**Product**
An enclosed liquid handling workstation on its own cabinet. It moves liquid samples between tubes, reservoirs and microplates, and carries plates, without an operator.

**Who and why**
Diagnostic and research labs that pipette thousands of samples a day by hand.

**Goals**
- Four samples at once, from tubes at any spacing into wells 9 mm apart
- 1 to 1,000 µL per draw; samples touch only disposable plastic
- At least 40 plates on the worktop, 30 of them within pipetting reach
- At least 5 spare racks of 96 tips off the worktop
- At least 18 litres of used tips, emptied from the front

**Limits**
- Shut: 2,250 mm wide, 1,050 mm deep
- Opens under a 2,500 mm ceiling
- Mass: 600 kg
- Worktop 900 to 1,100 mm high, carrying 35 kg
- Daily opening and shutting: one hand, under 60 N
- 110 to 230 V, C14 inlet, 800 W

**Must fit**
- Standard microplates, 127.76 x 85.48 mm
- Customers' carriers: 497 x 133.6 mm, five plates each, 5.3 mm guide groove, 22.5 mm grid; slid in, not lifted over an edge
- Our tips: 8.5 mm outside, 7.3 mm socket, shoulder 6 mm below the rim, 7.7 mm internal groove

**Environment and safety**
- Indoors, 15 to 30 °C; worktop and carriers wiped with 70% ethanol
- IEC 61010-1; no driven motion while any door is open

**Business**
- 150 a year
- Factory cost: 40,000 euros
- We are a sheet-metal and machining shop that assembles instruments. No single tool above 10,000 euros; longest machining bed 2 m.

## Design

**What fills the worktop**

The carriers set the scale. Each takes six 22.5 mm tracks and holds five plates. I also need a hole for used tips and a place where fresh racks come up. With 80 tracks (1,800 mm) I fit five carriers left of the tip hole, four between it and the rack lift, and one at the right end: ten carriers, 50 plates. The end walls and covers bring the width to about 2,005 mm. Two more carriers would add 270 mm and break the 2,250 limit.

The deck is 6 mm aluminium at 1,000 mm height. Steel of that thickness would add 1,848 x 734 x 6 mm x 5.15 g/cm³ = 42 kg. Acetal strips under the deck push two ribs per track, front and rear, up through slots, so the deck's laser-cut slots keep the pitch. The ribs are 5 mm wide for the 5.3 mm grooves.

Two hollow aluminium beams, 50 x 100 mm, carry the deck on pillars 1,700 mm apart. With half of 35 kg at mid-length, one beam sags 172 x 1,700³ / (48 x 69,000 x 1.7 million) = 0.15 mm.

**Reaching over open plates**

An arm must cross the whole deck. A gantry with a front and a rear rail is stiffer, but its rails sit on two beams some 650 mm apart and must be set parallel across that gap. I hang the arm from the rear only. Both rails and the magnet track lie on one milled face of a 282 mm high extrusion, 1,870 mm long, which fits our machining bed.

If the arm weighs 25 kg with its centre 350 mm out, its moment is 25 x 9.81 x 0.35 = 86 N·m. The rails are 200 mm apart, so each sees about 430 N, shared by two ball carriages. A flat roof plate keeps the arm square when it is driven.

A belt would be cheaper than the linear motor I choose. I pay for the motor because there is nothing to tension above open samples, and its absolute encoder knows the arm's place at power-up.

**Four channels at 9 mm**

A fixed four-way head is simple, but can't pick from tubes at any spacing. So each channel gets its own front-to-back drive, a pinion on a rack. A head with a motor and guide needs 17 mm of thickness, which won't go into 9. I put the heads in two facing rows and interleave them: neighbours in one row stand 18 mm apart, and only the 8.5 mm noses share a line. They touch at 8.5 mm pitch. The plate gripper is a fifth head on the same milled carriage, so one part is made five times per machine, which helps the cost.

Syringe pumps with liquid lines could do the dosing, but they need priming and bring system liquid close to the sample. I use an air plunger in each channel. A 4.4 mm plunger over 70 mm sweeps 15.2 x 70 = 1,064 µL. With a 1 mm screw lead, 1 µL is 0.066 mm, or 24 degrees of turn, which an encoder resolves easily.

A press-fit tip holds only as well as it was pushed on, and the push loads a cantilevered arm. Instead the coupler seats on the tip's shoulder, and a small motor squeezes an O-ring by 0.38 mm so that it swells into the tip's groove. Released, a spring strips the tip: 0.6 N/mm x 11 mm gives about 7 N, rising to 10 N with a tip on.

The height screws are Tr6x1. Their lead angle, atan(1 / (π x 5.5)) = 3.3 degrees, is below greased bronze's friction angle, atan(0.1) = 5.7 degrees, and holds a head without power.

**Opening the front**

A top-hinged door would be 688 mm long. Swung upright it reaches 2,503 mm, just past the ceiling; stopped level, it sticks out over the user at 1.8 m. I slide the door up its own slope by 400 mm on ball slides, which tops out at 2,212 mm.

Two gas springs, 70 N extended and 77 N compressed, carry it, each with 15 N of ring friction. For a door of about 14 kg, still to be weighed, the slope takes 136 N. The worst hand force is then at the end of shutting: 154 - 136 + 30 = 48 N.

Below the door a flap folds down to a stop, and its tray lies 0.3 mm below deck level. The carrier goes on the tray and slides in, bridging a 72 mm gap. Shut, the same tray helps close the space from below.

Two solenoid locks hold door and flap. Their contacts, a coded door sensor and a contact at each cabinet door drop one relay, which cuts the motors' supply but leaves the encoders alive.

**What the cabinet holds**

Used tips fall down a chute into a 21 litre bin, 560 mm tall. It can only be lifted out in front of the housing's handles, which stand 539 mm ahead of the machine's middle. The bin's rear edge starts 21 mm ahead of the same middle, so 550 mm of drawer travel clears the handles by 32 mm; 400 mm would leave it 118 mm short. A lift beside the drawer stacks six tip racks in its loading opening and raises the top one through the deck. The mains box sits at the left under a drip roof.

**Making 150 a year**

The cost aim and the tooling limit rule out injection moulding for covers nearly a metre tall. The end covers are thermoformed ABS, 3.5 mm thick, with 10 mm edge radii and sloped sides that leave the mould. The cabinet frame is sawn steel tube, welded and powder coated; its 4 mm wall takes M4 threads directly. Skins, boxes and trays are laser-cut and bent with inside radii no tighter than the sheet is thick. Beams are extrusions, sawn, drilled and tapped. Channel bodies and carriages are milled; barrels, sleeves and plungers start as drawn stainless tube. Panes are laser-cut acrylic.

I buy motors, ball guides, gas springs, locks, hinges, the power supply and O-rings.

**Order of assembly**

Weld and coat the frame; fit lower end covers, floors and cabinet doors. Drop in mains box and rack lift from above, and slide the drawer in from the rear. Add pillars, beams, end plates and deck. Bolt in the rear beam and set its rails parallel while the front is open. Build the arm with its five heads on the bench and hang it. Then fit the energy chain, flap, door, locks, upper end covers and hood, and calibrate.

**Check against the brief**

- Size: met. 2,005 mm wide over the port frame and 941 mm deep over the handles; 2,212 mm high when open.
- Mass: to be weighed.
- Worktop: met, 1,000 mm; 35 kg sags each beam 0.15 mm, or one beam 0.3 mm if it all stands over that one. The carriers reach over both beams, which spares the deck sheet between them.
- Plates: met, 50. Channels reach 40 of them; the end carriers are for the gripper only.
- Spare racks: met, six; with their tips they stack 360 mm high in a 398 mm opening. Used tips: met, 21 litres.
- Four channels at 9 mm: met; they close to 8.5.
- 1,000 µL: not shown yet. The plunger's sweep allows it, with only 64 µL left for blow-out, but the tips shown hold 300 µL; a larger draw needs a larger tip, so that samples touch only disposable plastic. That tip must be drawn, and clear its own, taller rack in the 162 mm between nest floor and raised head. Accuracy at 1 µL: to be tested.
- Plates, carriers, tips: met on size (128.4 x 86.2 mm nests, 135 mm per carrier, 7.2 mm coupler). Sliding in over the 0.3 mm step relies on the carriers' 2 mm chamfer; if customers' own lack it, the deck's edge needs one. Tip hold: to be tested.
- Hand force: to be tested. I expect 48 N at the door, and at the flap about 45 N to lower it and 53 N to raise it. The rack lift's front panel, held by magnets, needs about 55 N to come off, the thinnest margin.
- Power: met. The 24 V loads add up to about 290 W, against 800, from a 600 W supply for 110 to 230 V behind a C14 inlet. The motors alone can take 257 / 24 = 10.7 A, so their 10 A fuse must become 15 A.
- Temperature range, interlock and IEC 61010-1: to be tested.
- Ethanol: met for the bare aluminium deck and anodised carriers, which it doesn't attack. The acrylic panes, chosen for their price, take mild detergent only; whether the labs can keep to that is still to be asked; if not, the panes need another material.
- Machining bed: met; the longest milled piece is 1,870 mm. Tools: not costed.
- Cost: not costed. Thermoformed covers, the welded tube frame and the shared carriage serve it.

Other trade-offs: each 12 mm arm shaft sags 0.27 mm for 10 N at mid-length if its ends count as hinged, so heights need calibrating over the depth. The gripper's hand passes over the neighbouring carrier, where nothing may stand over about 20 mm above the nest floors; tip racks must stand at least one carrier farther off. Its wrist has no brake and holds only under power, so a power cut may let a plate swing; it needs a braked motor. Liquid is found by pressure alone.

design.py (build123d, millimetres) builds the pieces and their assembly, and ends with product, the parts list, where each made piece names the folder of its shop programs. Part 1 of 5:

FILE: design.py
"""Enclosed liquid handling workstation on a cabinet: a plate gripper serves its 80 tracks, four pipetting channels the middle 70."""
from collections import namedtuple
from math import acos, asin, cos, degrees, pi, radians, sin, tan

from build123d import *


RUN, GLUE, SLIP = 0.05, 0.05, 0.02  # play in running seats, in bonded ones, and round pins and motor shafts
Slide, Rib = namedtuple("Slide", "long travel holes"), namedtuple("Rib", "wide long proud")
Spring = namedtuple("Spring", "wire outer free fitted rate")  # the rate in N/mm

# ---- Housing
SEAM, CAP, CAP_SKIRT, CAP_WALL = 935, 65, 20, 3.5  # the end surrounds reach from SEAM to SEAM + CAP
CAP_ROUND = 10  # their edges, as soft as thermoforming leaves them
FRONT, BACK, CORNER, SKIN, THIN, GAP = -400, 400, 35, 2, 1.5, 3
CABINET_BOTTOM, CABINET_TOP, BASE, TOP = 30, 840, 850, 1815
NOSE_Y, NOSE_Z = -522, 1133  # where lift door and flap meet
DOOR_LEAN, FLAP_LEAN, CHIN_LEAN, FLAP_FLAT, FLAP_CHIN = 7.6, 7, 35, 159, 130
EDGE = SEAM - GAP / 2  # covers end here
PANE, END_PANE = 4, 5
PANE_X = SEAM + CAP - CAP_WALL - END_PANE
UPPER_RIM, LOWER_RIM, RIM = 34, 24, 14  # set-back of the surrounds' outer faces, and their width
SLOPE = (TOP - NOSE_Z) / cos(radians(DOOR_LEAN))
BELLY = (NOSE_Y + FLAP_FLAT * sin(radians(FLAP_LEAN)), NOSE_Z - FLAP_FLAT * cos(radians(FLAP_LEAN)), 250)
UPPER_SIDE = [(BACK, BASE, CORNER), (BACK, TOP, CORNER), (NOSE_Y + SLOPE * sin(radians(DOOR_LEAN)), TOP, CORNER), (NOSE_Y, NOSE_Z, 100),
              BELLY, (BELLY[0] + (BELLY[1] - BASE) * tan(radians(CHIN_LEAN)), BASE, 70)]
LOWER_SIDE = [(BACK, CABINET_BOTTOM, CORNER), (BACK, CABINET_TOP, CORNER), (FRONT, CABINET_TOP, CORNER), (FRONT, CABINET_BOTTOM, CORNER)]
DOOR = Plane((0, NOSE_Y, NOSE_Z), (1, 0, 0), (0, -cos(radians(DOOR_LEAN)), sin(radians(DOOR_LEAN))))  # y runs up the slope
FLAP = Plane((0, NOSE_Y, NOSE_Z), (1, 0, 0), (0, -cos(radians(FLAP_LEAN)), -sin(radians(FLAP_LEAN))))

# ---- Cabinet
TUBE, TUBE_WALL, SILL_HIGH = 40, 4, 80
POST_X, FRONT_Y, REAR_Y, MIDDLE = 915, -325, 378, 103
FRAME_BOTTOM, FRAME_TOP, FOOT_PLATE, FLOOR_THICK = CABINET_BOTTOM + SKIN, 800, 12, 5
SILL_TOP = FRAME_BOTTOM + SILL_HIGH
FLOOR = SILL_TOP + FLOOR_THICK
RAIL_Z, CROSS_Y, CROSS_LONG = FRAME_TOP - TUBE / 2, (FRONT_Y + REAR_Y) / 2, REAR_Y - FRONT_Y - TUBE
END_RAIL_Z, STUD_Y = (SILL_TOP - TUBE / 2, 575), (CROSS_Y - 250, CROSS_Y + 250)
RISER_X, RISER_TAP, STUD_TAP, PLINTH_X = 850, 22, 15, 860
SEAMS = [-EDGE - GAP / 2, -416, MIDDLE, 519, EDGE + GAP / 2]  # between the four doors
POST_GAP = 7  # the seam at the centre post, where two hinged edges swing toward each other
LEAF, LEAF_FLANGE, LEAF_BOTTOM, LEAF_TOP, LUG = 2, 42, FLOOR + 1.6, 786, 6
PIVOT_IN, PIVOT_Y, STAY_R, STAY_FROM, DOOR_SWING = 22, -389, 24, 20, 90
LIGHT_BOTTOM, LIGHT_TOP, TRIM_Z, GRIP = 210, 628, 715, 160
MAINS_X, MAINS_DEEP, MAINS_Y, MAINS_TOP = -930, 130, (-295, 348), 500
INLET, FAN, CABLE_PORT = (-26, 237), (285, 380), (235, 388)
SUPPLY, DRIVE, FUSES, RELAY, LID_X = (-165, 410), (90, 420), (70, 220), (160, 220), MAINS_X + MAINS_DEEP + 2 * SKIN
SLIDE_WIDE, SLIDE_THICK, DOOR_SLIDE = 35, 12.7, Slide(500, 400, (40, 250, 460))
DRAWER_SLIDE = Slide(650, 550, (40, 325, 610))  # brings the front bin out past the handles above it
DETENT_X, DETENT_Z, DETENT_BOSS, DETENT_BALL, DETENT_SPRING = 12, 8.5, (10, 7), 5, Spring(0.5, 4, 10.5, 8, 2)  # each drawer slide's hold-in detent
DETENT_SEAT, DETENT_LIP, DETENT_PLAY, DETENT_LIFT, DETENT_RAMP = -10, 1.2, 0.2, 1, 30  # spring seat and lip count from the ball's centre
TRAY_X, TRAY_Y, TRAY_Z, TRAY_HIGH, SLIDE_Y, SLIDE_Z = (-201, 61), (-335, 300), 135, 125, 315, 165
BIN_X, BIN_Y, BIN_WIDE, BIN_LONG, BIN_HIGH, BOTTLE_AT = -130, (-174, 135), 132, 305, 560, (-2, -265)
DRAWER_POST, BRACE = (40, 5, 520), 4
DRAWER_POST_AT = (BIN_X + BIN_WIDE / 2 + 1, TRAY_Y[0] + SKIN, TRAY_Z + 15)
FEED_X, FEED_Y, FEED_Z, FEED_PLATE, FEED_TOP, FEED_BASE_WIDE = (548, 790), (-325, 290), 300, 10, 750, 172
LIFT_X, LIFT_Y, LIFT_SHAFTS, LIFT_REACH, LIFT_NUT, PLATFORM, LIFT_SPACER = 667, 15, 45, 75, 14, 20, 50
MAGAZINE_HALF, MAGAZINE_FLANGE, EYE_Z, LIFT_LEAD, LIFT_BUSH = (71, 50), 20, 650, 2, 10

# ---- Upper frame and deck
END_PLATE, BEAM_HIGH, BEAM_WIDE, BEAM_WALL, PORT_Z = 12, 100, 50, 5, 22
DECK, DECK_THICK, DECK_X = 1000, 6, 924
DECK_Y, GUIDE_BASE = (-338, BACK - 4), 4  # the guides lie between deck and beams
BASE_Y, BASE_Z = (-285, 160), DECK - DECK_THICK - GUIDE_BASE - BEAM_HIGH / 2
WALL_Y, WALL_Z = BACK - SKIN - BEAM_WIDE, (1455, 1555, 1655)  # face of the X beam; heights of its rails and magnet track
WALL_FOOT, WALL_TOP, WALL_PORTS, TROUGH = 1405, 1675, range(-105, 106, 70), (44, 12)
CHAIN, CHAIN_R, CHAIN_X, CHAIN_BEND = (37, 19), 48, -60, 380  # the energy chain bends its 6 mm cables to 8 diameters
BROW_Y, RAIL_HOLES = -330, range(-900, 901, 60)
BEAM_HOLES = RAIL_HOLES[1::2]  # the guide rails take a screw in every second hole
UPRIGHT_WIDE, UPRIGHT_WALL, UPRIGHT_Z = 60, 4, (1040, 1365)
TRACK, TRACKS, GUIDE_TRACKS, RIB, RIB_Y, RIB_PLAY = 22.5, 80, 20, Rib(5, 70, 4), 42, 0.2
CARRIER_LONG, CARRIER_HIGH, CARRIER_TOP, CARRIER_BACK, NEST_PITCH = 497, 82, 9, 207, 96
NEST, NEST_DEEP, SBS = (128.4, 86.2), 4, (127.76, 85.48)  # SBS nest, SBS plate
CARRIER_HALF, CARRIER_LEG, CARRIER_FOOT, GROOVE_X, GROOVE, KEY, RAMP = 66.8, 6, (20, 10), -2.5 * TRACK, RIB.wide + 0.3, 8, 2
CARRIER_X, CARRIER_Y = (-26 * TRACK, -14 * TRACK), CARRIER_BACK - CARRIER_LONG / 2
CHUTE_Y, CHUTE, HARNESS = -120, (100, 150), (-903, 285)

# ---- Lift door and flap
DOOR_SEAM, FASCIA, STRIP_X, STRIP_LEAN = 338, 449, 820, 4.2
DOOR_FLANGE, GUIDE_N, GUIDE_S, STRUT_S, STRUT_IN, LOCK_S, LOCK_TRAVEL = 42, -25, 120, (75, 629), 29, 106, 18
DOOR_RAIL, DOOR_RAIL_X, TONGUE_X, LOCK_HIGH, SENSOR_S, ACTUATOR_X = 30, 880, 200, LOCK_TRAVEL + 4, 40, 907
SEAM_RAIL = (12, 20)
HANDLE_LONG, HANDLE_S, BUTTON, BUTTON_TRAVEL = 694, (39, -26), (-912, 25), 2
BUTTON_SPRING, BUTTON_SEAT = Spring(0.6, 7, 11.5, 10, 1), -16  # the switch's return spring
STRUT_TUBE, STRUT_BORE, STRUT_GUIDE, PISTON_LONG, PISTON_RING, PISTON_GROOVE = 22, 20, 28, 10, (16.5, 2), 2.6  # inside each gas spring
FLAP_PIVOT, FLAP_SWING, FLAP_STOP_R, FLAP_STOP_AT, CHEEK = (-400, 890), 50, 70, 115, 5
HINGE_SHAFT, HINGE_FLATS = 12, 8
SHELF_X, SHELF_Y, SHELF_FLANGES, SHELF_DROP = EDGE - CHEEK, (-635, -410), (36, 36, 38, 60), 0.3  # the loading tray, as it lies with the flap down
SHELF_RIB, SHELF_RIB_Y, SHELF_GUIDE, SCALE_WIDE = Rib(5, 40, 2.5), -590, 3.5, 30

# ---- Arm
ARM_X, ARM_Y, ARM_Z, BACK_PLATE, FRONT_PLATE, SIDE = (-140, 111), (-346, 308), (1280, 1720), 12, 10, 6
RAIL_LONG, BLOCK_X, BUFFER, ROOF = 1850, (-108, 79), 15, 3
PROBE_X, PROBE_Z, HEAD_Y, ROWS = -30, 1240, range(18, 271, 63), (1, -1, 1, -1, -1)  # the fifth head is the gripper
# Each head is drawn about its probe's tip, x outward; the two rows face each other and close to 9
PITCH, HEAD, NOSE = 9, 17, 8.5
SHAFT, SHAFT_LONG, SHAFT_X, SHAFT_Z, BUSH, BALL_BUSH = 12, ARM_Y[1] - ARM_Y[0], 76, (100, 300), 21, 46
OVERHANG, STACK = BALL_BUSH - HEAD / 2, HEAD / 2  # each bushing is flush with the face toward its neighbour; heads meet 0.5 inside the pitch
MODULE, TEETH, PINION_X, PINION_Z, FACE, RACK = 0.8, 19, 54.5, 306, 10, 12
PITCH_R = MODULE * TEETH / 2
RACK_X = PINION_X - PITCH_R + MODULE - RACK / 2
Z_TRAVEL, Z_SCREW_X, SLIDE_X, SPINE_X, Z_BLOCK, Z_TOP, Z_BOTTOM = 140, 37, 46, 54, 211, 230, 192
MOTOR_X, WINDOW_X, BODY_Z, COLUMN_TOP, YOKE_Z, LUG_Z, YOKE = 13.5, (5, 23), 82, 142, 144, 222, 8
Z_LEAD, PLUNGER_LEAD, PLUNGER_NUT, SEAL_THREAD, SEAL_Z, SEAL_ROOM = 1, 1, (8, 12), (7, 0.5), 135.2, 1.3  # both leads lock themselves
PLUNGER, STROKE, BARREL, SLEEVE, COUPLER = 4.4, LUG_Z - YOKE_Z - YOKE, 5.5, 6.5, 7.2  # sweeps 1064 microlitres
PLUNGER_BORE, BARREL_BORE, SLEEVE_BORE, RING_BORE, SEAL_BUSH, Z_NUT, SPRING, SPRING_WIRE = 1.5, 4.7, 5.7, 4.8, 6, 9, 8.3, 0.7
COUPLER_LONG, AIR_WAY, SHANK, STEM, STEM_LONG, SEAL_GROOVE = 16, 1.5, BARREL_BORE - GLUE, 5.2, 4, (4, 1, 2.3)
SEAT_Z, RING_Z, RING_TOP, ARM_SEAT, EJECTOR_Z, EJECTOR_TOP, SQUEEZE, TIP_PUSH = 6, 7.3, 15, 75, 5, 50, 0.38, 5
SENSOR_GLAND, Z_RAIL_HOLES = (6.2, 0.8), range(66, 217, 15)
BOARD, BOARD_AT, BOARD_FACE, BOARD_HOLES = (44, 150), (89, 200), 2.5, ((0, -69), (0, 0), (0, 69))
BUS_LOOP = 280  # each head's bus lead lies in a loop that lets it reach both ends of the arm
BOARD_PLUGS = {"sensor": -58, "tool 1": -38, "tool 2": -18, "z": 14, "y": 34, "bus": 56}  # along the board's outer edge
WRIST_Z, WRIST_R, WRIST_PIN, HAND_Z, HAND_X, HAND_HALF = (-23, 19), 22, 26, (-45, -25), (-48, 60), 40
JAW_X, JAW_PIN, JAW_LIMIT, JAW_Y, JAW_OPEN, FINGER, PRONGS = 32, 51, 14, 43, 7, 6, (-101, -129)
JAW_SHAFTS, JAW_SHAFT, JAW_BUSH, JAW_LEAD_Y, PAD = (-38, -20), (8, 60), (15, 45), 35, 2  # each jaw runs in a ball bushing of its own
JAW_Z, PRONG_Z = sum(HAND_Z) / 2, -72

# ---- Places and screw patterns. One-off frame and cover pieces share the product's origin, so that their holes agree.
# Pivots, stays, set screws, motor noses and all screws on what moves are set in thread locker
X, Y, Z = Vector(1, 0, 0), Vector(0, 1, 0), Vector(0, 0, 1)
HERE, SIDES = [Location()], (-1, 1)
ON_DOOR, UP_DOOR = DOOR.location, DOOR.y_dir
Screws = namedtuple("Screws", "code places")
CLEARANCE = {2: 2.4, 2.5: 2.9, 3: 3.4, 4: 4.5, 5: 5.5, 6: 6.6, 8: 9}
ACCESS = {4: 10, 5: 12, 8: 18}  # for a screw that sits inside a tube
CLINCH = {3: (4.2, 6.3, 1.5), 4: (5.4, 7.9, 2)}  # a clinch nut's shank, body and height
COARSE = {2: 0.4, 2.5: 0.45, 3: 0.5, 4: 0.7, 5: 0.8, 6: 1, 8: 1.25, 12: 1.75}


def facing(way, points):
    """Places at the points, with z along the way."""
    return [Plane(p, z_dir=way).location for p in points]


def both_ends(x, points, way=1):
    """Places at -x and +x for each (y, z), with z outward (way 1) or inward (-1)."""
    return [p for s in SIDES for p in facing(X * s * way, [(s * x, *yz) for yz in points])]


def on_door(s, n, plane=DOOR):
    """(y, z) of a point s up the door's or the flap's slope and n out of its face."""
    return tuple(plane.from_local_coords((0, s, n)))[1:]


def polar(centre, radius, angle):
    return centre[0] + radius * cos(radians(angle)), centre[1] + radius * sin(radians(angle))


def slide_screws(slide, inner):
    """Places of the screws in a ball slide's outer or inner member."""
    return [Pos(x, 0, SLIDE_THICK + SKIN) if inner else Pos(x, 0, -SKIN) * Rot(180, 0, 0) for x in slide.holes]


HINGED = [(SEAMS[k + k % 2] + way * (POST_GAP if k in (1, 2) else GAP) / 2, SEAMS[k + 1 - k % 2] - way * GAP / 2, way)
          for k, way in enumerate((1, -1, 1, -1))]  # hinged edge, free edge, way
PIVOTS = [(edge + way * PIVOT_IN, PIVOT_Y) for edge, _, way in HINGED]
STAYS = [polar(pivot, STAY_R, 90 - way * (90 - STAY_FROM)) for pivot, (_, _, way) in zip(PIVOTS, HINGED)]
CATCHES = facing(-Y, [(free - way * 60, FRONT_Y - TUBE / 2, RAIL_Z - 5) for _, free, way in HINGED])
CORNERS = [(s * POST_X, y) for s in SIDES for y in (FRONT_Y, REAR_Y)]
RISERS = [(s * RISER_X, y) for s in SIDES for y in BASE_Y]
WALL, BROW = Pos(0, WALL_Y + BEAM_WIDE / 2, (WALL_FOOT + WALL_TOP) / 2), Pos(0, BROW_Y, TOP - SKIN - BEAM_WIDE / 2) * Rot(90, 0, 0)
BASE_BEAMS = [Pos(0, y, BASE_Z) for y in BASE_Y]
GUIDE_X = [(k - 1.5) * GUIDE_TRACKS * TRACK for k in range(4)]
GUIDES = [Pos(x, y, DECK - DECK_THICK - GUIDE_BASE) * Rot(0, 0, a) for y, a in zip(BASE_Y, (0, 180)) for x in GUIDE_X]
SHELF = Pos(0, *FLAP_PIVOT) * Rot(-FLAP_SWING, 0, 0) * Pos(0, -FLAP_PIVOT[0], DECK - SHELF_DROP - FLAP_PIVOT[1])
SKIRT_Y = BASE_Y[0] - BEAM_WIDE / 2 - THIN
CHAIN_ENDS = [Pos(CHAIN_X, WALL.position.Y, WALL_TOP + rise) for rise in (0, 2 * CHAIN_R)]
ARM_PORT = Plane((-SEAM - END_PLATE, 368, WALL_TOP + 20), z_dir=-X).location
ROOF_TOP = ARM_Z[1] + ROOF
ROOF_PORTS, TERMINAL = [Pos(PROBE_X + s * 96, sum(ARM_Y) / 2, ROOF_TOP) for s in SIDES], Pos(PROBE_X, 100, ROOF_TOP)
HEADS = [Pos(PROBE_X, y, PROBE_Z) * Rot(0, 0, 90 - 90 * row) for y, row in zip(HEAD_Y, ROWS)]
CHANNELS, GRIPPER = HEADS[:4], HEADS[4:]
SHAFTS = [(PROBE_X + s * SHAFT_X, PROBE_Z + z) for s in SIDES for z in SHAFT_Z]
RACKS = [(PROBE_X + s * RACK_X, PROBE_Z + PINION_Z + FACE / 2 - 1) for s in SIDES]
FLAP_STOP, FLAP_BOLT = polar(FLAP_PIVOT, FLAP_STOP_R, FLAP_STOP_AT), polar(FLAP_PIVOT, 100, 122)
FEED_MID, FEED_FLOOR = sum(FEED_Y) / 2, FEED_Z + FEED_PLATE
FEED_BASES = [Pos(FEED_X[0] + FEED_BASE_WIDE / 2, FEED_MID, FLOOR) * Rot(0, 0, a) for a in (0, 180)]
FEED_WALLS = [Pos(sum(FEED_X) / 2, FEED_MID, FEED_Z) * Rot(0, 0, a) for a in (0, 180)]
LIFT_RODS = [(LIFT_X + s * LIFT_SHAFTS, LIFT_Y) for s in SIDES]
LIFT_HEAD, LIFT_LONG = Pos(LIFT_X, LIFT_Y, DECK + LIFT_SPACER), DECK + LIFT_SPACER - FEED_FLOOR  # it brings a rack up into the heads' reach
PLATFORM_Z, FEED_PORT = FEED_FLOOR + BALL_BUSH - PLATFORM, Pos(LIFT_X, LIFT_Y + 100, FEED_FLOOR)
MAGAZINE = [Pos(LIFT_X, LIFT_Y - LIFT_REACH, FEED_FLOOR) * Rot(0, 0, a) for a in (0, 180)]
EYE = Plane((-MAGAZINE_HALF[0], 0, EYE_Z), Z, -X).location
DOOR_SLIDES = [ON_DOOR * Plane((s * SEAM, GUIDE_S, GUIDE_N), Y, -X * s).location for s in SIDES]
DRAWER_SLIDES = [Plane((x + s * SLIDE_THICK, SLIDE_Y, SLIDE_Z), -Y, -X * s).location for s, x in zip(SIDES, TRAY_X)]
DETENT = Plane((DETENT_X, 0, DETENT_Z), X, Y).location
DETENTS = [slide * DETENT for slide in DRAWER_SLIDES]
STRUTS = [ON_DOOR * Plane((s * SEAM, STRUT_S[0], GUIDE_N), Y, -X * s).location for s in SIDES]
FLAP_HINGES = [Plane((s * (SEAM + END_PLATE), *FLAP_PIVOT), Y, X * s).location for s in SIDES]
LOCKS = [ON_DOOR * Plane((SEAM + END_PLATE, LOCK_S, GUIDE_N), -Z, X).location, Plane((SEAM + END_PLATE, *FLAP_BOLT), Y, X).location]  # the door's, the flap's
DOOR_SENSOR = ON_DOOR * Plane((SEAM, SENSOR_S, GUIDE_N + 2), Y, -X).location
ACTUATOR = Plane((ACTUATOR_X, SENSOR_S, -2 * SKIN), Y, -Z).location
ACTUATOR_STUDS, SEAM_STUDS = [ACTUATOR * Pos(s * 19, 0, -SKIN) for s in SIDES], facing(-Z, [(s * (DOOR_RAIL_X - 12), DOOR_SEAM, -SKIN) for s in SIDES])
BUFFERS = both_ends(SEAM, [(ARM_Y[1] + BACK_PLATE / 2, WALL_Z[1])], -1)
UPPER_STUDS = [(330, 1725), (330, 1100), on_door(560, -50), (-335, 915)]
INTERFACE, CONTROLLER = (-20, 943), (160, 76)
GLANDS = [Pos(MAINS_X + 70, y, MAINS_TOP + THIN) for y in range(-120, 281, 40)]  # one for each cable
EARTH_STUDS = [*facing(X, [(MAINS_X, y, 200) for y in (-120, -160)]), *facing(-X, [(LID_X, -120, 300)])]  # the inlet's own, the bonding leads', the lid's

FLOOR_SCREWS = Screws("ISO7380 M4x10", facing(Z, [(x, y, FLOOR) for x in (-750, -300, 250, 850) for y in (FRONT_Y, REAR_Y)]))
PLINTH_SCREWS = Screws("ISO7380 M4x8", facing(-Z, [(s * x, FRONT_Y + y, CABINET_BOTTOM) for s in SIDES for x, y in ((270, 0), (810, 0), (876, -7), (876, 7))]))
BACK_SCREWS = Screws("ISO7380 M4x8", facing(Y, [(x, BACK, z) for x in (-810, -270, 270, 810) for z in (SILL_TOP - TUBE / 2, RAIL_Z)]))
EARTH_SCREW = Screws("ISO7380 M4x8", facing(-Y, [(-780, REAR_Y - TUBE / 2 - 0.5, RAIL_Z)]))
RISER_SCREWS = Screws("ISO4762 M8x20", facing(-Z, [(*p, FRAME_TOP - TUBE_WALL) for p in RISERS]))
BASE_SCREWS = Screws("ISO4762 M8x20", facing(Z, [(*p, BASE_Z - BEAM_HIGH / 2 + BEAM_WALL) for p in RISERS]))
LOWER_STUD_SCREWS = Screws("ISO4762 M5x12", both_ends(SEAM - TUBE_WALL, [(y, z) for y in STUD_Y for z in END_RAIL_Z], -1))
UPPER_STUD_SCREWS = Screws("ISO7380 M5x20", both_ends(SEAM, UPPER_STUDS, -1))
MAINS_SCREWS = Screws("ISO7380 M5x8", facing(Z, [(-850, y, FLOOR + SKIN) for y in (-240, 290)]))
LID_SCREWS = Screws("ISO7380 M4x8", [p for s, y in zip(SIDES, MAINS_Y) for p in facing(Y * s, [(MAINS_X + MAINS_DEEP - 10, y + s * SKIN, z) for z in (170, 450)])])
UNIT_HOLES = {SUPPLY: (75, 30), DRIVE: (45, 25), FUSES: (20, 35), RELAY: (14, 35), FAN: (35.75, 35.75)}
UNIT_SCREWS = Screws("ISO7380 M4x6", facing(-X, [(MAINS_X, y + s * a, z + t * b) for (y, z), (a, b) in UNIT_HOLES.items() for s in SIDES for t in SIDES]))
INLET_SCREWS = Screws("ISO7380 M3x8", facing(-X, [(MAINS_X - 3, INLET[0] + s * 20, INLET[1]) for s in SIDES]))
CRADLE_SCREWS = Screws("ISO7380 M5x8", facing(Z, [(x + s * -30, y, FLOOR + SKIN) for s, x in zip(SIDES, TRAY_X) for y in (-260, 180)]))
DRAWER_OUTER_SCREWS = Screws("ISO7380 M4x6", [slide * p for slide in DRAWER_SLIDES for p in slide_screws(DRAWER_SLIDE, False)])
DRAWER_INNER_SCREWS = Screws("ISO7380 M4x8", [slide * p for slide in DRAWER_SLIDES for p in slide_screws(DRAWER_SLIDE, True)])
DOOR_OUTER_SCREWS = Screws("ISO7380 M4x16", [slide * p * Pos(0, 0, END_PLATE - SKIN) for slide in DOOR_SLIDES for p in slide_screws(DOOR_SLIDE, False)])
DOOR_INNER_SCREWS = Screws("ISO7380 M4x8", [slide * p for slide in DOOR_SLIDES for p in slide_screws(DOOR_SLIDE, True)])
STRUT_FOOT_SCREWS = Screws("ISO7380 M6x25", both_ends(SEAM + END_PLATE, [on_door(STRUT_S[0], GUIDE_N)]))
STRUT_HEAD_SCREWS = Screws("ISO7380 M6x12", both_ends(SEAM - SLIDE_THICK, [on_door(STRUT_S[1], GUIDE_N)]))
FEED_FOOT_HOLES, FEED_HEAD_HOLES = ([Pos(-FEED_BASE_WIDE / 2 + 18, y, z) for y in (-250, 250)] for z in (SKIN, FEED_FLOOR - FLOOR))
FEED_FOOT_SCREWS = Screws("ISO7380 M5x8", [base * p for base in FEED_BASES for p in FEED_FOOT_HOLES])
FEED_PLATE_SCREWS = Screws("ISO7380 M4x16", [base * p for base in FEED_BASES for p in FEED_HEAD_HOLES])
FEED_WALL_HOLES = facing(-X, [((FEED_X[0] - FEED_X[1]) / 2, y, FEED_PLATE / 2) for y in range(-270, 271, 180)])
FEED_WALL_SCREWS = Screws("ISO7380 M4x10", [wall * p for wall in FEED_WALLS for p in FEED_WALL_HOLES])
LIFT_MOTOR_SCREWS = Screws("ISO10642 M3x14", facing(Z, [(LIFT_X + a * 15.5, LIFT_Y + b * 15.5, FEED_FLOOR) for a in SIDES for b in SIDES]))  # NEMA 17
# Of each pair of guide shafts one is centred by countersunk screws; the other floats on its screws until the slide has been run along it
LIFT_SET_SCREWS, LIFT_ROD_SCREWS = (Screws(f"{kind} M5x20", [*facing(-Z, [(*p, FEED_Z)]), Pos(*p, FEED_FLOOR + LIFT_LONG + FEED_PLATE)]) for kind, p in zip(("ISO7380", "ISO10642"), LIFT_RODS))
MAGAZINE_SCREWS = Screws("ISO7380 M4x10", [guide * Pos(16 - MAGAZINE_HALF[0], s * 30, SKIN) for guide in MAGAZINE for s in SIDES])
EYE_SCREWS = Screws("ISO7380 M3x12", [MAGAZINE[0] * EYE * Pos(s * 12, 0, 10) for s in SIDES])
LIFT_HEAD_SCREWS = Screws("ISO4762 M5x65", [LIFT_HEAD * Pos(s * LIFT_SHAFTS, 32, FEED_PLATE) for s in SIDES])
PORTS = [*(WALL * Pos(0, 0, z) for z in WALL_PORTS), *(beam * Pos(0, 0, s * PORT_Z) for beam in (BROW, *BASE_BEAMS) for s in SIDES)]
BEAM_SCREWS = Screws("ISO4762 M8x30", both_ends(SEAM + END_PLATE, [tuple(port.position)[1:] for port in PORTS]))
UPRIGHT_SCREWS = Screws("ISO7380 M4x16", both_ends(SEAM + END_PLATE, [(BACK - SKIN - TUBE / 2, z) for z in UPRIGHT_Z]))
GUIDE_HOLES = [Pos(s * 7 * TRACK, 0, GUIDE_BASE + DECK_THICK) for s in SIDES]
GUIDE_SCREWS = Screws("ISO10642 M4x16", [guide * p for guide in GUIDES for p in GUIDE_HOLES])
SKIRT_SCREWS = Screws("ISO7380 M4x8", facing(-Y, [(x, SKIRT_Y, BASE_Z) for x in range(-750, 751, 500)]))
STOP_SCREWS = Screws("ISO7380 M4x20", facing(Z, [(x, CARRIER_BACK + 7.5, DECK + 15) for x in (-810, -270, 270, 810)]))
HOOD_SCREWS = Screws("ISO7380 M4x8", [*facing(Z, [(x, BROW_Y, TOP) for x in BEAM_HOLES[1::3]]), *facing(Y, [(x, BACK, WALL_Z[0]) for x in BEAM_HOLES[1::3]]),
                                      *facing(Y, [(s * (SEAM - UPRIGHT_WIDE / 2), BACK, z) for s in SIDES for z in UPRIGHT_Z])])
RAIL_SCREWS = Screws("ISO4762 M4x16", facing(-Y, [(x, WALL_Y - 9.7, z) for x in BEAM_HOLES for z in WALL_Z[::2]]))
TRACK_SCREWS = Screws("ISO10642 M4x16", facing(-Y, [(x, WALL_Y - 10, WALL_Z[1]) for x in BEAM_HOLES[::2]]))
BLOCK_SCREWS = Screws("ISO10642 M4x16", facing(-Y, [(x + a * 13, ARM_Y[1], z + b * 13) for x in BLOCK_X for z in WALL_Z[::2] for a in SIDES for b in SIDES]))
COIL_SCREWS = Screws("ISO10642 M4x20", facing(-Y, [(sum(ARM_X) / 2 + s * 20, ARM_Y[1], WALL_Z[1] + s * 20) for s in SIDES]))
ARM_ENDS = ((-Y, ARM_Y[0] - FRONT_PLATE), (Y, ARM_Y[1] + BACK_PLATE))
SET_SCREWS, SHAFT_SCREWS = (Screws(f"{kind} M5x20", [p for way, y in ARM_ENDS for p in facing(way, [(x, y, z) for x, z in SHAFTS[k::2]])]) for k, kind in enumerate(("ISO7380", "ISO10642")))
RACK_SCREWS = Screws("ISO10642 M4x20", [p for way, y in ARM_ENDS for p in facing(way, [(x, y, z) for x, z in RACKS])])
PLATE_EDGES, SIDE_Z = (ARM_Y[0] - FRONT_PLATE / 2, ARM_Y[1] + BACK_PLATE / 2), (ARM_Z[0] + 40, ARM_Z[1] - 40)
SIDE_SCREWS = Screws("ISO7380 M4x16", facing(-X, [(ARM_X[0], y, z + s * 25) for y in PLATE_EDGES for z in SIDE_Z for s in SIDES]))
COVER_SCREWS = Screws("ISO7380 M4x10", facing(X, [(ARM_X[1], y, z) for y in PLATE_EDGES for z in SIDE_Z]))
COVER_GAP = 6
COVER_Y = ARM_Y[0] - FRONT_PLATE - COVER_GAP - SKIN
FACE_SCREWS = Screws("ISO7380 M4x16", facing(-Y, [(x, COVER_Y, ARM_Z[0] + 20) for x in (-110, 97)]))
ROOF_SCREWS = Screws("ISO7380 M4x12", [Pos(x, y, ROOF_TOP) for x in range(-105, 86, 95) for y in PLATE_EDGES])
TOW_SCREWS = Screws("ISO7380 M4x16", [Pos(CHAIN_X + s * 12, PLATE_EDGES[1], ROOF_TOP + ROOF) for s in SIDES])
CHAIN_SCREWS = Screws("ISO7380 M4x8", [end * Pos(s * 12, 0, 3) for end in CHAIN_ENDS for s in SIDES])
TERMINAL_SCREWS = Screws("ISO7380 M4x8", [TERMINAL * Pos(s * 20, 0, -ROOF) * Rot(180, 0, 0) for s in SIDES])
HANDLE_HOLES = [Pos(x, 0, -SKIN) * Rot(180, 0, 0) for x in (-300, 0, 300)]
HANDLES = [plane.location * Pos(0, s, -SKIN) for plane, s in zip((DOOR, FLAP), HANDLE_S)]
DOOR_HANDLE_SCREWS = Screws("ISO7380 M4x12", [HANDLES[0] * p * Pos(0, 0, SKIN) for p in HANDLE_HOLES])
FLAP_HANDLE_SCREWS = Screws("ISO7380 M4x10", [HANDLES[1] * p for p in HANDLE_HOLES])
HINGE_HOLES, LOCK_HOLES = [Pos(x, 0, 3) for x in (18, 46)], [Pos(27, s * 12, LOCK_HIGH) for s in SIDES]
HINGE_SCREWS = Screws("ISO7380 M4x12", [hinge * p for hinge in FLAP_HINGES for p in HINGE_HOLES])
LOCK_SCREWS = Screws("ISO7380 M4x30", [lock * p for lock in LOCKS for p in LOCK_HOLES])
SENSOR_SCREWS = Screws("ISO7380 M4x20", [DOOR_SENSOR * Pos(s * 11, 0, 13) for s in SIDES])
SHELF_SCREWS = Screws("ISO7380 M4x6", [SHELF * p for p in both_ends(SHELF_X - SKIN, [(SHELF_Y[1] - a, -24) for a in (70, 200)], -1)])
BUTTON_SCREWS = Screws("ISO7380 M4x16", facing(-X, [(-SEAM - END_PLATE, *on_door(BUTTON[1] + s * 13, GUIDE_N)) for s in SIDES]))
INTERFACE_SCREWS = Screws("ISO7380 M4x20", facing(X, [(-SEAM, INTERFACE[0] + s * 65, INTERFACE[1]) for s in SIDES]))
# On each head
Z_RAIL_SCREWS = Screws("ISO4762 M2x8", facing(-X, [(SPINE_X - 2.5, 0, z) for z in Z_RAIL_HOLES[::2]]))
Z_BLOCK_SCREWS = Screws("ISO4762 M2x25", facing(-X, [(WINDOW_X[1], a * 6, Z_BLOCK + b * 6.5) for a in SIDES for b in SIDES]))
BOARD_SCREWS = Screws("ISO7380 M2.5x6", facing(-Y, [(BOARD_AT[0] + a, BOARD_FACE - 1.6, BOARD_AT[1] + b) for a, b in BOARD_HOLES]))
WRIST_SCREWS = Screws("ISO4762 M4x20", facing(Z, [(x, 0, WRIST_Z[1] + 12) for x in (39, 51)]))
LIMIT = JAW_Y + FINGER + JAW_OPEN - HAND_HALF
LIMIT_SCREWS = Screws(f"shoulder screw 5 x {LIMIT}, M4x8", [Plane((JAW_LIMIT, s * HAND_HALF, JAW_Z), z_dir=Y * s).location for s in SIDES])


# ---- Features that many pieces use
CUT, HANGING, STANDING = Mode.SUBTRACT, (Align.CENTER, Align.CENTER, Align.MAX), (Align.CENTER, Align.CENTER, Align.MIN)


def outline(corners):
    """A face through corners (x, y) or (x, y, radius)."""
    face = Face(Wire.make_polygon([c[:2] for c in corners]))
    for x, y, radius in (c for c in corners if c[2:] and c[2]):
        face = face.fillet_2d(radius, [face.vertices().sort_by_distance((x, y, 0))[0]])
    return face


def inset(corners, by, least=0, closed=True):
    """The corners moved to the left of their run, with radii that stay concentric or keep the least size."""
    points, moved = [Vector(c[:2]) for c in corners], []
    for k, (corner, p) in enumerate(zip(corners, points)):
        runs = [(p - points[k - 1]).normalized(), (points[(k + 1) % len(points)] - p).normalized()]
        if not closed and k in (0, len(points) - 1):
            runs = [runs[k == 0]] * 2
        a, b = (Z.cross(run) for run in runs)
        q, turn = p + (a + b) * (by / (1 + a.dot(b))), 1 if runs[0].cross(runs[1]).Z > 0 else -1
        moved.append((q.X, q.Y, max(corner[2] - by * turn, least) if corner[2:] else 0))
    return moved


def mirrored(corners):
    """A symmetric outline from its right half."""
    return [*corners, *((-c[0], *c[1:]) for c in reversed(corners))]


def prism(plane, corners, start, end, mode=Mode.ADD):
    """Sketches the outline on the plane and extrudes it from start to end along the normal."""
    with BuildSketch(plane.offset(start)) as sketch:
        add(outline(corners))
    extrude(sketch.sketch, end - start, dir=plane.z_dir, mode=mode)


def oblong(centre, wide, high, radius=0):
    return [(centre[0] + a * wide / 2, centre[1] + b * high / 2, radius) for a, b in ((-1, -1), (1, -1), (1, 1), (-1, 1))]


def block(xs, ys, zs, mode=Mode.ADD):
    with Locations((min(xs), min(ys), min(zs))):
        Box(*(max(v) - min(v) for v in (xs, ys, zs)), align=Align.MIN, mode=mode)


def rod(d, start, end, places=HERE, mode=Mode.ADD):
    with Locations(*(p * Pos(0, 0, min(start, end)) for p in places)):
        Cylinder(d / 2, abs(end - start), align=STANDING, mode=mode)


def holes(d, depth, places):
    rod(d, -depth, 0, places, CUT)


def size(screws):
    return map(float, screws.code.split(" M")[1].split("x"))


def tapped(*patterns):
    for screws in patterns:
        d, length = size(screws)
        holes(d, length + 4 * COARSE[d], screws.places)


def cleared(*patterns):
    for screws in patterns:
        d, length = size(screws)
        holes(CLEARANCE[d], length, screws.places)
        if "10642" in screws.code:
            with Locations(*screws.places):
                Cone(d / 2, 1.12 * d, 0.62 * d, align=HANGING, mode=CUT)


def clinched(*patterns):
    for screws in patterns:
        d, length = size(screws)
        holes(CLINCH[d][0], length, screws.places)


def within(frame, screws, places=None):
    """The pattern as a piece at the frame sees it."""
    return Screws(screws.code, places or [frame.inverse() * p for p in screws.places])


def turned(*profile):
    """Revolves (diameter, z) corners about z."""
    with BuildSketch(Plane.XZ) as half:
        Polygon(*[(d / 2, z) for d, z in profile], align=None)
    revolve(half.sketch, Axis.Z)


def folded(plane, path, start, end, thick=SKIN):
    """Sheet whose outside follows the path, with its thickness to the left."""
    prism(plane, [*path, *reversed(inset(path, thick, closed=False))], start, end)


def pan(plane, xs, ys, flanges, thick=SKIN):
    """Sheet on the plane with flanges (at -x, +x, -y, +y; 0 for none) bent up to the radius of its thickness."""
    for along, across, ends, others, way, flip in ((xs, ys, flanges[:2], flanges[2:], plane.x_dir, -1), (ys, xs, flanges[2:], flanges[:2], plane.y_dir, 1)):
        first, last = ([(v, high), (v, 0, 2 * thick)] if high else [(v, 0)] for v, high in zip(along, ends))
        span = [flip * (v + s * (2 * thick + 1) * bool(high)) for v, s, high in zip(across, (1, -1), others)]
        if any(ends):
            folded(Plane(plane.origin, way, way.cross(plane.z_dir)), first + last[::-1], *span, thick)


def arc_slot(plane, centre, radius, start, sweep, depth):
    """The path of a 6 mm stop pin, which meets both ends."""
    with BuildSketch(plane) as slot:
        a, b = (angle + s * degrees(0.2 / radius) for angle, s in zip(sorted((start, start + sweep)), (1, -1)))
        with BuildLine():
            for r in (radius - 3.2, radius + 3.2):
                CenterArc(centre, r, a, b - a)
            CenterArc(polar(centre, radius, a), 3.2, a + 180, 180)
            CenterArc(polar(centre, radius, b), 3.2, b, 180)
        make_face()
    extrude(slot.sketch, depth, dir=plane.z_dir, mode=CUT)


def ribs(rib, tracks, y, start, end, mode=Mode.ADD):
    """A row of ribs, one to a track, or the slots that they stand in."""
    play = RIB_PLAY * (mode == CUT)
    with BuildSketch(Plane.XY.offset(start)) as row:
        with Locations((0, y)), GridLocations(TRACK, 0, tracks, 1):
            SlotOverall(rib.long + play, rib.wide + play, rotation=90)
    extrude(row.sketch, end - start, mode=mode)


def tube(plane, wide, high, start, end, wall=TUBE_WALL):
    prism(plane, oblong((0, 0), wide, high, 2 * wall), start, end)
    prism(plane, oblong((0, 0), wide - 2 * wall, high - 2 * wall, wall), start, end, CUT)


def across_x(y, z):
    return Plane.YZ.shift_origin((0, y, z))


# ---- Cabinet frame
def make_post(long=FRAME_TOP - FRAME_BOTTOM - FOOT_PLATE):
    with BuildPart() as post:
        tube(Plane.XY, TUBE, TUBE, 0, long)
    return post.part


def make_centre_post():
    return make_post(FRAME_TOP - TUBE - SILL_TOP)


def make_foot_plate():
    with BuildPart() as plate:
        prism(Plane.XY, oblong((0, 0), TUBE, TUBE, 2 * TUBE_WALL), 0, FOOT_PLATE)
        rod(12, 0, FOOT_PLATE, mode=CUT)
    return plate.part


def make_sill(y):
    with BuildPart() as sill:
        tube(across_x(y, SILL_TOP - SILL_HIGH / 2), TUBE, SILL_HIGH, TUBE / 2 - POST_X, POST_X - TUBE / 2)
        tapped(FLOOR_SCREWS, PLINTH_SCREWS, BACK_SCREWS)
    return sill.part


def make_top_rail(y):
    with BuildPart() as rail:
        tube(across_x(y, RAIL_Z), TUBE, TUBE, TUBE / 2 - POST_X, POST_X - TUBE / 2)
        tapped(BACK_SCREWS, EARTH_SCREW)
        holes(4, 8, CATCHES)
    return rail.part


def make_cross_rail():
    with BuildPart() as rail:
        tube(Plane.XZ, TUBE, TUBE, -CROSS_LONG / 2, CROSS_LONG / 2)
        for d, s in ((CLEARANCE[5], 1), (ACCESS[5], -1)):
            holes(d, TUBE / 2, facing(X * s, [(s * TUBE / 2, y - CROSS_Y, 0) for y in STUD_Y]))
    return rail.part


def make_bearer():
    with BuildPart() as rail:
        tube(Plane.XZ, TUBE, TUBE, -CROSS_LONG / 2, CROSS_LONG / 2)
        for d, s in ((CLEARANCE[8], 1), (ACCESS[8], -1)):
            holes(d, TUBE / 2, facing(Z * s, [(0, y - CROSS_Y, s * TUBE / 2) for y in BASE_Y]))
    return rail.part


def make_pivot_lug():
    """Carries a door's upper pivot and stay; it is turned over for the other hand."""
    reach, stay = FRONT_Y - TUBE / 2 - PIVOT_Y, polar((0, 0), STAY_R, STAY_FROM)
    with BuildPart() as lug:
        prism(Plane.XY, [(-8, -8, 7.5), (stay[0] + 10, -8, 7.5), (stay[0] + 10, reach), (-8, reach)], -LUG / 2, LUG / 2)
        rod(5, -LUG, LUG, [Pos(), Pos(*stay)], CUT)
    return lug.part


def make_riser():
    high = BASE_Z - BEAM_HIGH / 2 - FRAME_TOP
    with BuildPart() as riser:
        rod(30, 0, high)
        holes(8, RISER_TAP, [Pos(0, 0, high), Rot(180, 0, 0)])
    return riser.part


def make_floor(side):
    """One bay's floor: it slides in between the posts, and its front ledge carries the door pivots."""
    outer, inner, ledge = side * (POST_X - TUBE / 2 - 2), MIDDLE + side * (TUBE / 2 + 2), FRONT_Y - TUBE / 2 - 1
    with BuildPart() as floor:
        prism(Plane.XY, [(outer, REAR_Y + 15), (outer, ledge, 2), (side * EDGE, ledge), (side * EDGE, FRONT + 3), (MIDDLE + side, FRONT + 3),
                         (MIDDLE + side, ledge), (inner, ledge, 2), (inner, REAR_Y + 15)], SILL_TOP, FLOOR)
        cleared(FLOOR_SCREWS)
        tapped(MAINS_SCREWS, CRADLE_SCREWS, FEED_FOOT_SCREWS)
        holes(5, FLOOR_THICK, [Pos(*p, FLOOR) for p in PIVOTS + STAYS])
    return floor.part


def make_plinth(start=1 - PLINTH_X, end=PLINTH_X - 1):
    with BuildPart() as plinth:
        folded(Plane.YZ, [(FRONT, FLOOR - 2), (FRONT, CABINET_BOTTOM, CORNER), (FRONT_Y + TUBE / 2, CABINET_BOTTOM)], start, end)
        for s in SIDES:
            block((s * (POST_X - TUBE / 2 - 2), s * SEAM), (FRONT_Y - TUBE / 2 - 2, 0), (0, FLOOR), CUT)
        cleared(PLINTH_SCREWS)
    return plinth.part


def make_plinth_corner(side):
    return make_plinth(side * PLINTH_X, side * EDGE)


CABINET_LIGHT = mirrored([(832, LIGHT_BOTTOM, 15), (790, LIGHT_TOP, 35)])
CABINET_REAR_LIGHT = oblong((0, (LIGHT_BOTTOM + LIGHT_TOP) / 2), 1630, LIGHT_TOP - LIGHT_BOTTOM + 20, 70)
UPPER_REAR_LIGHT = mirrored([(775, 1090, 60), (825, 1390, 10)])


def make_cabinet_back():
    with BuildPart() as back:
        folded(Plane.YZ, [(BACK, FRAME_BOTTOM + 10), (BACK, CABINET_TOP, CORNER), (BACK - 70, CABINET_TOP)], -EDGE, EDGE)
        prism(Plane.XZ, CABINET_REAR_LIGHT, -BACK, SKIN - BACK, CUT)
        cleared(BACK_SCREWS)
    return back.part


def make_rear_pane(light):
    """A pane of a rear window, bonded inside its panel; the cabinet's halves part at the centre post."""
    with BuildPart() as pane:
        prism(Plane.XZ, light, SKIN - BACK, SKIN + PANE - BACK)
    return pane.part


def make_cabinet_rear_pane(side):
    ends = sorted((MIDDLE + side * (TUBE / 2 + 2), side * 835))
    return make_rear_pane(oblong((sum(ends) / 2, (LIGHT_BOTTOM + LIGHT_TOP) / 2), ends[1] - ends[0], LIGHT_TOP - LIGHT_BOTTOM + 60, 5))


def make_upper_rear_pane():
    return make_rear_pane(oblong((0, 1237), 1690, 330, 5))

# ---- Cabinet doors
def make_door_leaf(k):
    (edge, free, way), face = HINGED[k], Plane((0, FRONT + SKIN, 0), X, Y)
    with BuildPart() as leaf:
        pan(face, sorted((edge, free)), (-LEAF_TOP, -LEAF_BOTTOM), (0, 0, LEAF_FLANGE, LEAF_FLANGE), LEAF)
        stile = -SEAM if k in (0, 3) else edge + way * 27
        light = CABINET_LIGHT if k in (0, 3) else oblong((stile + way * 400, (LIGHT_BOTTOM + LIGHT_TOP) / 2), 800, LIGHT_TOP - LIGHT_BOTTOM, 3)
        prism(Plane.XZ, light, -FRONT - SKIN - LEAF, -FRONT, CUT)
        rod(6.2, LEAF_BOTTOM, LEAF_TOP, [Pos(*PIVOTS[k])], CUT)
        for z in (LEAF_BOTTOM, LEAF_TOP - LEAF):
            arc_slot(Plane.XY.offset(z), PIVOTS[k], STAY_R, 90 - way * (90 - STAY_FROM), way * DOOR_SWING, LEAF)
    return leaf.part


def make_door_pane(k):
    edge, free, way = HINGED[k]
    start = edge + way * (85 if k in (0, 3) else 12)
    with BuildPart() as pane:
        prism(Plane.XZ, oblong(((start + free) / 2, (LIGHT_BOTTOM + LIGHT_TOP) / 2), abs(free - start), LIGHT_TOP - LIGHT_BOTTOM + 60, 2),
              -FRONT - SKIN - LEAF - PANE, -FRONT - SKIN - LEAF)
    return pane.part


def make_door_trim(k):
    edge, free, _ = HINGED[k]
    y, z = polar((FRONT + CORNER, CABINET_TOP - CORNER), CORNER, 155)
    with BuildPart() as trim:
        folded(Plane.YZ, [(FRONT + SKIN + LEAF_FLANGE, CABINET_TOP), (FRONT, CABINET_TOP, CORNER), (FRONT, LEAF_BOTTOM)], edge, free)
        prism(Plane.XZ, mirrored([(PLINTH_X, LEAF_BOTTOM), (822, TRIM_Z, 85)]), -FRONT - SKIN, -FRONT, CUT)
        prism(Plane((0, y, z), X, (0, *polar((0, 0), 1, 155))), oblong((free, 40), 2 * GRIP, 80, 10), -60, 10, CUT)
    return trim.part


GRIP_SECTION = [(0, 0), (0, 50), (-2, 50), (-2, 2), (-35, 2), (-35, 0)]


def make_finger_grip():
    with BuildPart() as grip:
        prism(Plane.YZ, GRIP_SECTION, 1 - GRIP / 2, GRIP / 2 - 1)
    return grip.part


# ---- End surrounds
def surround_body(corners, rim, least, wall=0, side=1):
    """The surround's outside, or with a wall the room in it; x runs outward from the seam."""
    slant = wall * (1 + ((rim - 1.5) / (CAP - CAP_SKIRT)) ** 2) ** 0.5
    bevel = (rim - 1.5) / (CAP - CAP_SKIRT)
    knee, face = CAP_SKIRT - (slant - wall) / bevel, inset(corners, rim, least)
    rings = [(0.5, inset(corners, wall)), (knee, inset(corners, 1.5 + wall)), (CAP - wall, inset(face, slant - wall * bevel))]
    body = Solid.make_loft([Plane.YZ.offset(side * x) * outline(ring).outer_wire() for x, ring in rings], ruled=True)
    return body.fillet(CAP_ROUND - wall, [edge for edge in body.edges() if edge.bounding_box().size.X < 0.01 and abs(edge.center().X) > 1])


def surround_window(corners, rim, least):
    return inset(corners, rim + RIM, least - 8)


def make_surround(corners, rim, least, side=1):
    with BuildPart() as surround:
        add(surround_body(corners, rim, least, 0, side))
        add(surround_body(corners, rim, least, CAP_WALL, side), mode=CUT)
        prism(Plane.YZ, surround_window(corners, rim, least), side * (CAP - 10), side * CAP, CUT)
    return surround.part


UPPER_SURROUND, LOWER_SURROUND = (UPPER_SIDE, UPPER_RIM, 18), (LOWER_SIDE, LOWER_RIM, 40)
UPPER_PORTS = [oblong((20, 943), 240, 76, 5), oblong((-202, 943), 72, 76, 5)]


def make_upper_surround(side):
    return make_surround(*UPPER_SURROUND, side)


def make_lower_surround():
    return make_surround(*LOWER_SURROUND)


def make_end_pane(surround, openings=()):
    corners, rim, least = surround
    with BuildPart() as pane:
        prism(Plane.YZ, inset(corners, rim + RIM / 2, least - 4), -END_PANE / 2, END_PANE / 2)
        for opening in openings:
            prism(Plane.YZ, opening, -END_PANE, END_PANE, CUT)
    return pane.part


def make_upper_port_pane():
    """Open only where the controller stands behind it; elsewhere it backs the bezel's ports and keeps hands out"""
    return make_end_pane(UPPER_SURROUND, [oblong(INTERFACE, *CONTROLLER, 5)])


def make_lower_port_pane():
    return make_end_pane(LOWER_SURROUND, [oblong(INLET, 181, 96, 10), oblong(CABLE_PORT, 91, 91, 45)])


def make_stud(long):
    with BuildPart() as stud:
        rod(20, -long, 0)
        holes(5, STUD_TAP, HERE)
    return stud.part


def make_lower_stud():
    return make_stud(PANE_X - SEAM)


def make_upper_stud():
    return make_stud(PANE_X - SEAM - END_PLATE)


def make_data_bezel():
    """Lies on the pane, with a rebate for the surround's rim."""
    with BuildPart() as bezel:
        prism(Plane.YZ, oblong((-14, 945), 525, 146, 16), -8, 0)
        block((-CAP_WALL - 0.3, 0), (FRONT, BACK), (BASE, BASE + UPPER_RIM + RIM + 0.5), CUT)
        for opening in UPPER_PORTS:
            prism(Plane.YZ, opening, -8, 0, CUT)
    return bezel.part


def make_inlet_bezel():
    with BuildPart() as bezel:
        prism(Plane.XY, oblong((0, 0), 225, 125, 18), 0, 6)
        chamfer(bezel.faces().sort_by(Axis.Z)[-1].edges(), 3)
        prism(Plane.XY, oblong((0, 0), 180, 95, 10), -66, 0)
        prism(Plane.XY, oblong((0, 0), 175, 90, 7.5), -66, 6, CUT)
    return bezel.part


def make_cable_port():
    with BuildPart() as port:
        turned((0, 5), (104, 5), (110, 2), (110, 0), (90, 0), (90, -8), (85, -8), (85, 2), (0, 2))
        prism(Plane.XY, oblong((0, 0), 80, 6, 2.5), 0, 5, CUT)
    return port.part


# ---- Mains box, waste drawer, feed module
def make_mains_box():
    with BuildPart() as box:
        pan(Plane.YZ.offset(MAINS_X), MAINS_Y, (FLOOR, MAINS_TOP), [MAINS_DEEP] * 4)
        cleared(MAINS_SCREWS, UNIT_SCREWS)
        clinched(LID_SCREWS, INLET_SCREWS)
        for opening in (oblong(INLET, 28.5, 60.5, 1), *(oblong((FAN[0], FAN[1] + 10 * k), 60 - 6 * abs(k), 5, 2) for k in range(-3, 4))):
            prism(Plane.YZ, opening, MAINS_X, MAINS_X + SKIN, CUT)
        rod(4, 0, SKIN, EARTH_STUDS[:2], CUT)
        holes(16.5, SKIN + THIN, GLANDS)
    return box.part


def make_mains_lid():
    with BuildPart() as lid:
        face = Plane((LID_X, 0, 0), -Y, -X)
        pan(face, (-MAINS_Y[1] - SKIN, SKIN - MAINS_Y[0]), (FLOOR + 1, MAINS_TOP - 1), (26, 26, 0, 0))
        cleared(LID_SCREWS)
        rod(4, 0, SKIN, EARTH_STUDS[2:], CUT)
        for k in range(8):
            prism(face, oblong((190, 170 + 10 * k), 120, 4, 1.5), 0, SKIN, CUT)
    return lid.part


def make_mains_roof():
    """Sheds what is spilt on the deck past the box's seams and vents; the glands clamp it"""
    with BuildPart() as roof:
        pan(Plane((0, 0, MAINS_TOP + THIN), -X, -Z), (-LID_X - 32, 25 - MAINS_X), (MAINS_Y[0] - 8, MAINS_Y[1] + 8), (0, 14, 14, 14), THIN)
        holes(16.5, THIN, GLANDS)
    return roof.part


def make_cradle():
    with BuildPart() as cradle:
        pan(Plane.XY.offset(FLOOR), [x + s * (SLIDE_THICK + SKIN) for s, x in zip(SIDES, TRAY_X)], (SLIDE_Y - DRAWER_SLIDE.long, SLIDE_Y), (70, 70, 0, 0))
        cleared(CRADLE_SCREWS, DRAWER_OUTER_SCREWS)
    return cradle.part


def make_tray():
    with BuildPart() as tray:
        pan(Plane.XY.offset(TRAY_Z), TRAY_X, TRAY_Y, [TRAY_HIGH] * 4)
        cleared(DRAWER_INNER_SCREWS)
    return tray.part


def make_drawer_post():
    wide, thick, high = DRAWER_POST
    with BuildPart() as post:
        prism(Plane.XZ, [(0, 0), (wide, 0), (wide, high, 5), (-57, high, 5), (-57, high - 35, 5), (0, high - 130, 20)], -thick, 0)
    return post.part


def make_bottle_strap():
    """Keeps the bottle upright against the bin."""
    start, front, side, back = DRAWER_POST_AT[0] + 15, DRAWER_POST_AT[1] + DRAWER_POST[1], BOTTLE_AT[0] + 60, BOTTLE_AT[1] + 60
    with BuildPart() as strap:
        folded(Plane.XY, [(start, front), (side, front, 2 * SKIN), (side, back, 2 * SKIN), (start, back)], TRAY_Z + 150, TRAY_Z + 170)
    return strap.part


def make_drawer_brace():
    """Leads the pull on the guard from the post's head down into the tray's floor."""
    x, y, z = DRAWER_POST_AT
    back, head, foot = y + DRAWER_POST[1], z + DRAWER_POST[2] - 10, TRAY_Z + SKIN
    with BuildPart() as brace:
        prism(Plane.YZ, [(back, head), (back, head - 40), (back + 295, foot), (back + 325, foot), (back + 325, foot + 6), (back + 6, head)], x, x + BRACE)
    return brace.part


GUARD, GUARD_WALL, GUARD_BEND = 12, 1.5, 24
GUARD_PATH = [(TRAY_X[0] - GUARD / 2, 270, 210), (TRAY_X[0] - GUARD / 2, 270, 482), (TRAY_X[0] - GUARD / 2, TRAY_Y[0] + SKIN - GUARD / 2, 482),
              (-120, TRAY_Y[0] + SKIN - GUARD / 2, 650), (DRAWER_POST_AT[0] + DRAWER_POST[0], TRAY_Y[0] + SKIN - GUARD / 2, 650)]


def make_guard():
    with BuildPart() as guard:
        with BuildLine() as path:
            corners = [Vector(p) for p in GUARD_PATH]
            last = corners[0]
            for a, b, c in zip(corners, corners[1:], corners[2:]):
                into, out = (b - a).normalized(), (c - b).normalized()
                cut_short = GUARD_BEND * tan(radians(into.get_angle(out)) / 2)
                Line(last, b - into * cut_short)
                TangentArc(b - into * cut_short, last := b + out * cut_short, tangent=into)
            Line(last, corners[-1])
        with BuildSketch(Plane.XY.shift_origin((*GUARD_PATH[0][:2], 0)).offset(GUARD_PATH[0][2])):
            Circle(GUARD / 2)
            Circle(GUARD / 2 - GUARD_WALL, mode=CUT)
        sweep(path=path.wire())
    return guard.part


def make_feed_base():
    half = (FEED_Y[1] - FEED_Y[0]) / 2
    with BuildPart() as base:
        pan(Plane.YZ.offset(-FEED_BASE_WIDE / 2), (-half, half - SKIN - 1), (0, FEED_Z - FLOOR), (FEED_BASE_WIDE, 0, 30, 30))
        cleared(within(None, FEED_FOOT_SCREWS, FEED_FOOT_HOLES))
        clinched(within(None, FEED_PLATE_SCREWS, FEED_HEAD_HOLES))
    return base.part


def make_feed_plate():
    with BuildPart() as plate:
        block((FEED_X[0] + SKIN, FEED_X[1] - SKIN), (FEED_Y[0] - 10, FEED_Y[1]), (FEED_Z, FEED_FLOOR))
        rod(23, FEED_Z, FEED_FLOOR, [Pos(LIFT_X, LIFT_Y)], CUT)
        holes(14, FEED_PLATE, [FEED_PORT])
        cleared(FEED_PLATE_SCREWS, LIFT_MOTOR_SCREWS, LIFT_ROD_SCREWS, LIFT_SET_SCREWS)
        tapped(FEED_WALL_SCREWS, MAGAZINE_SCREWS)
    return plate.part


FEED_EDGES = [x - s * 17 for s, x in zip(SIDES, FEED_X)]
FEED_PEGS = facing(-Y, [(x, FEED_Y[0] + SKIN, FEED_TOP - 20) for x in FEED_EDGES])
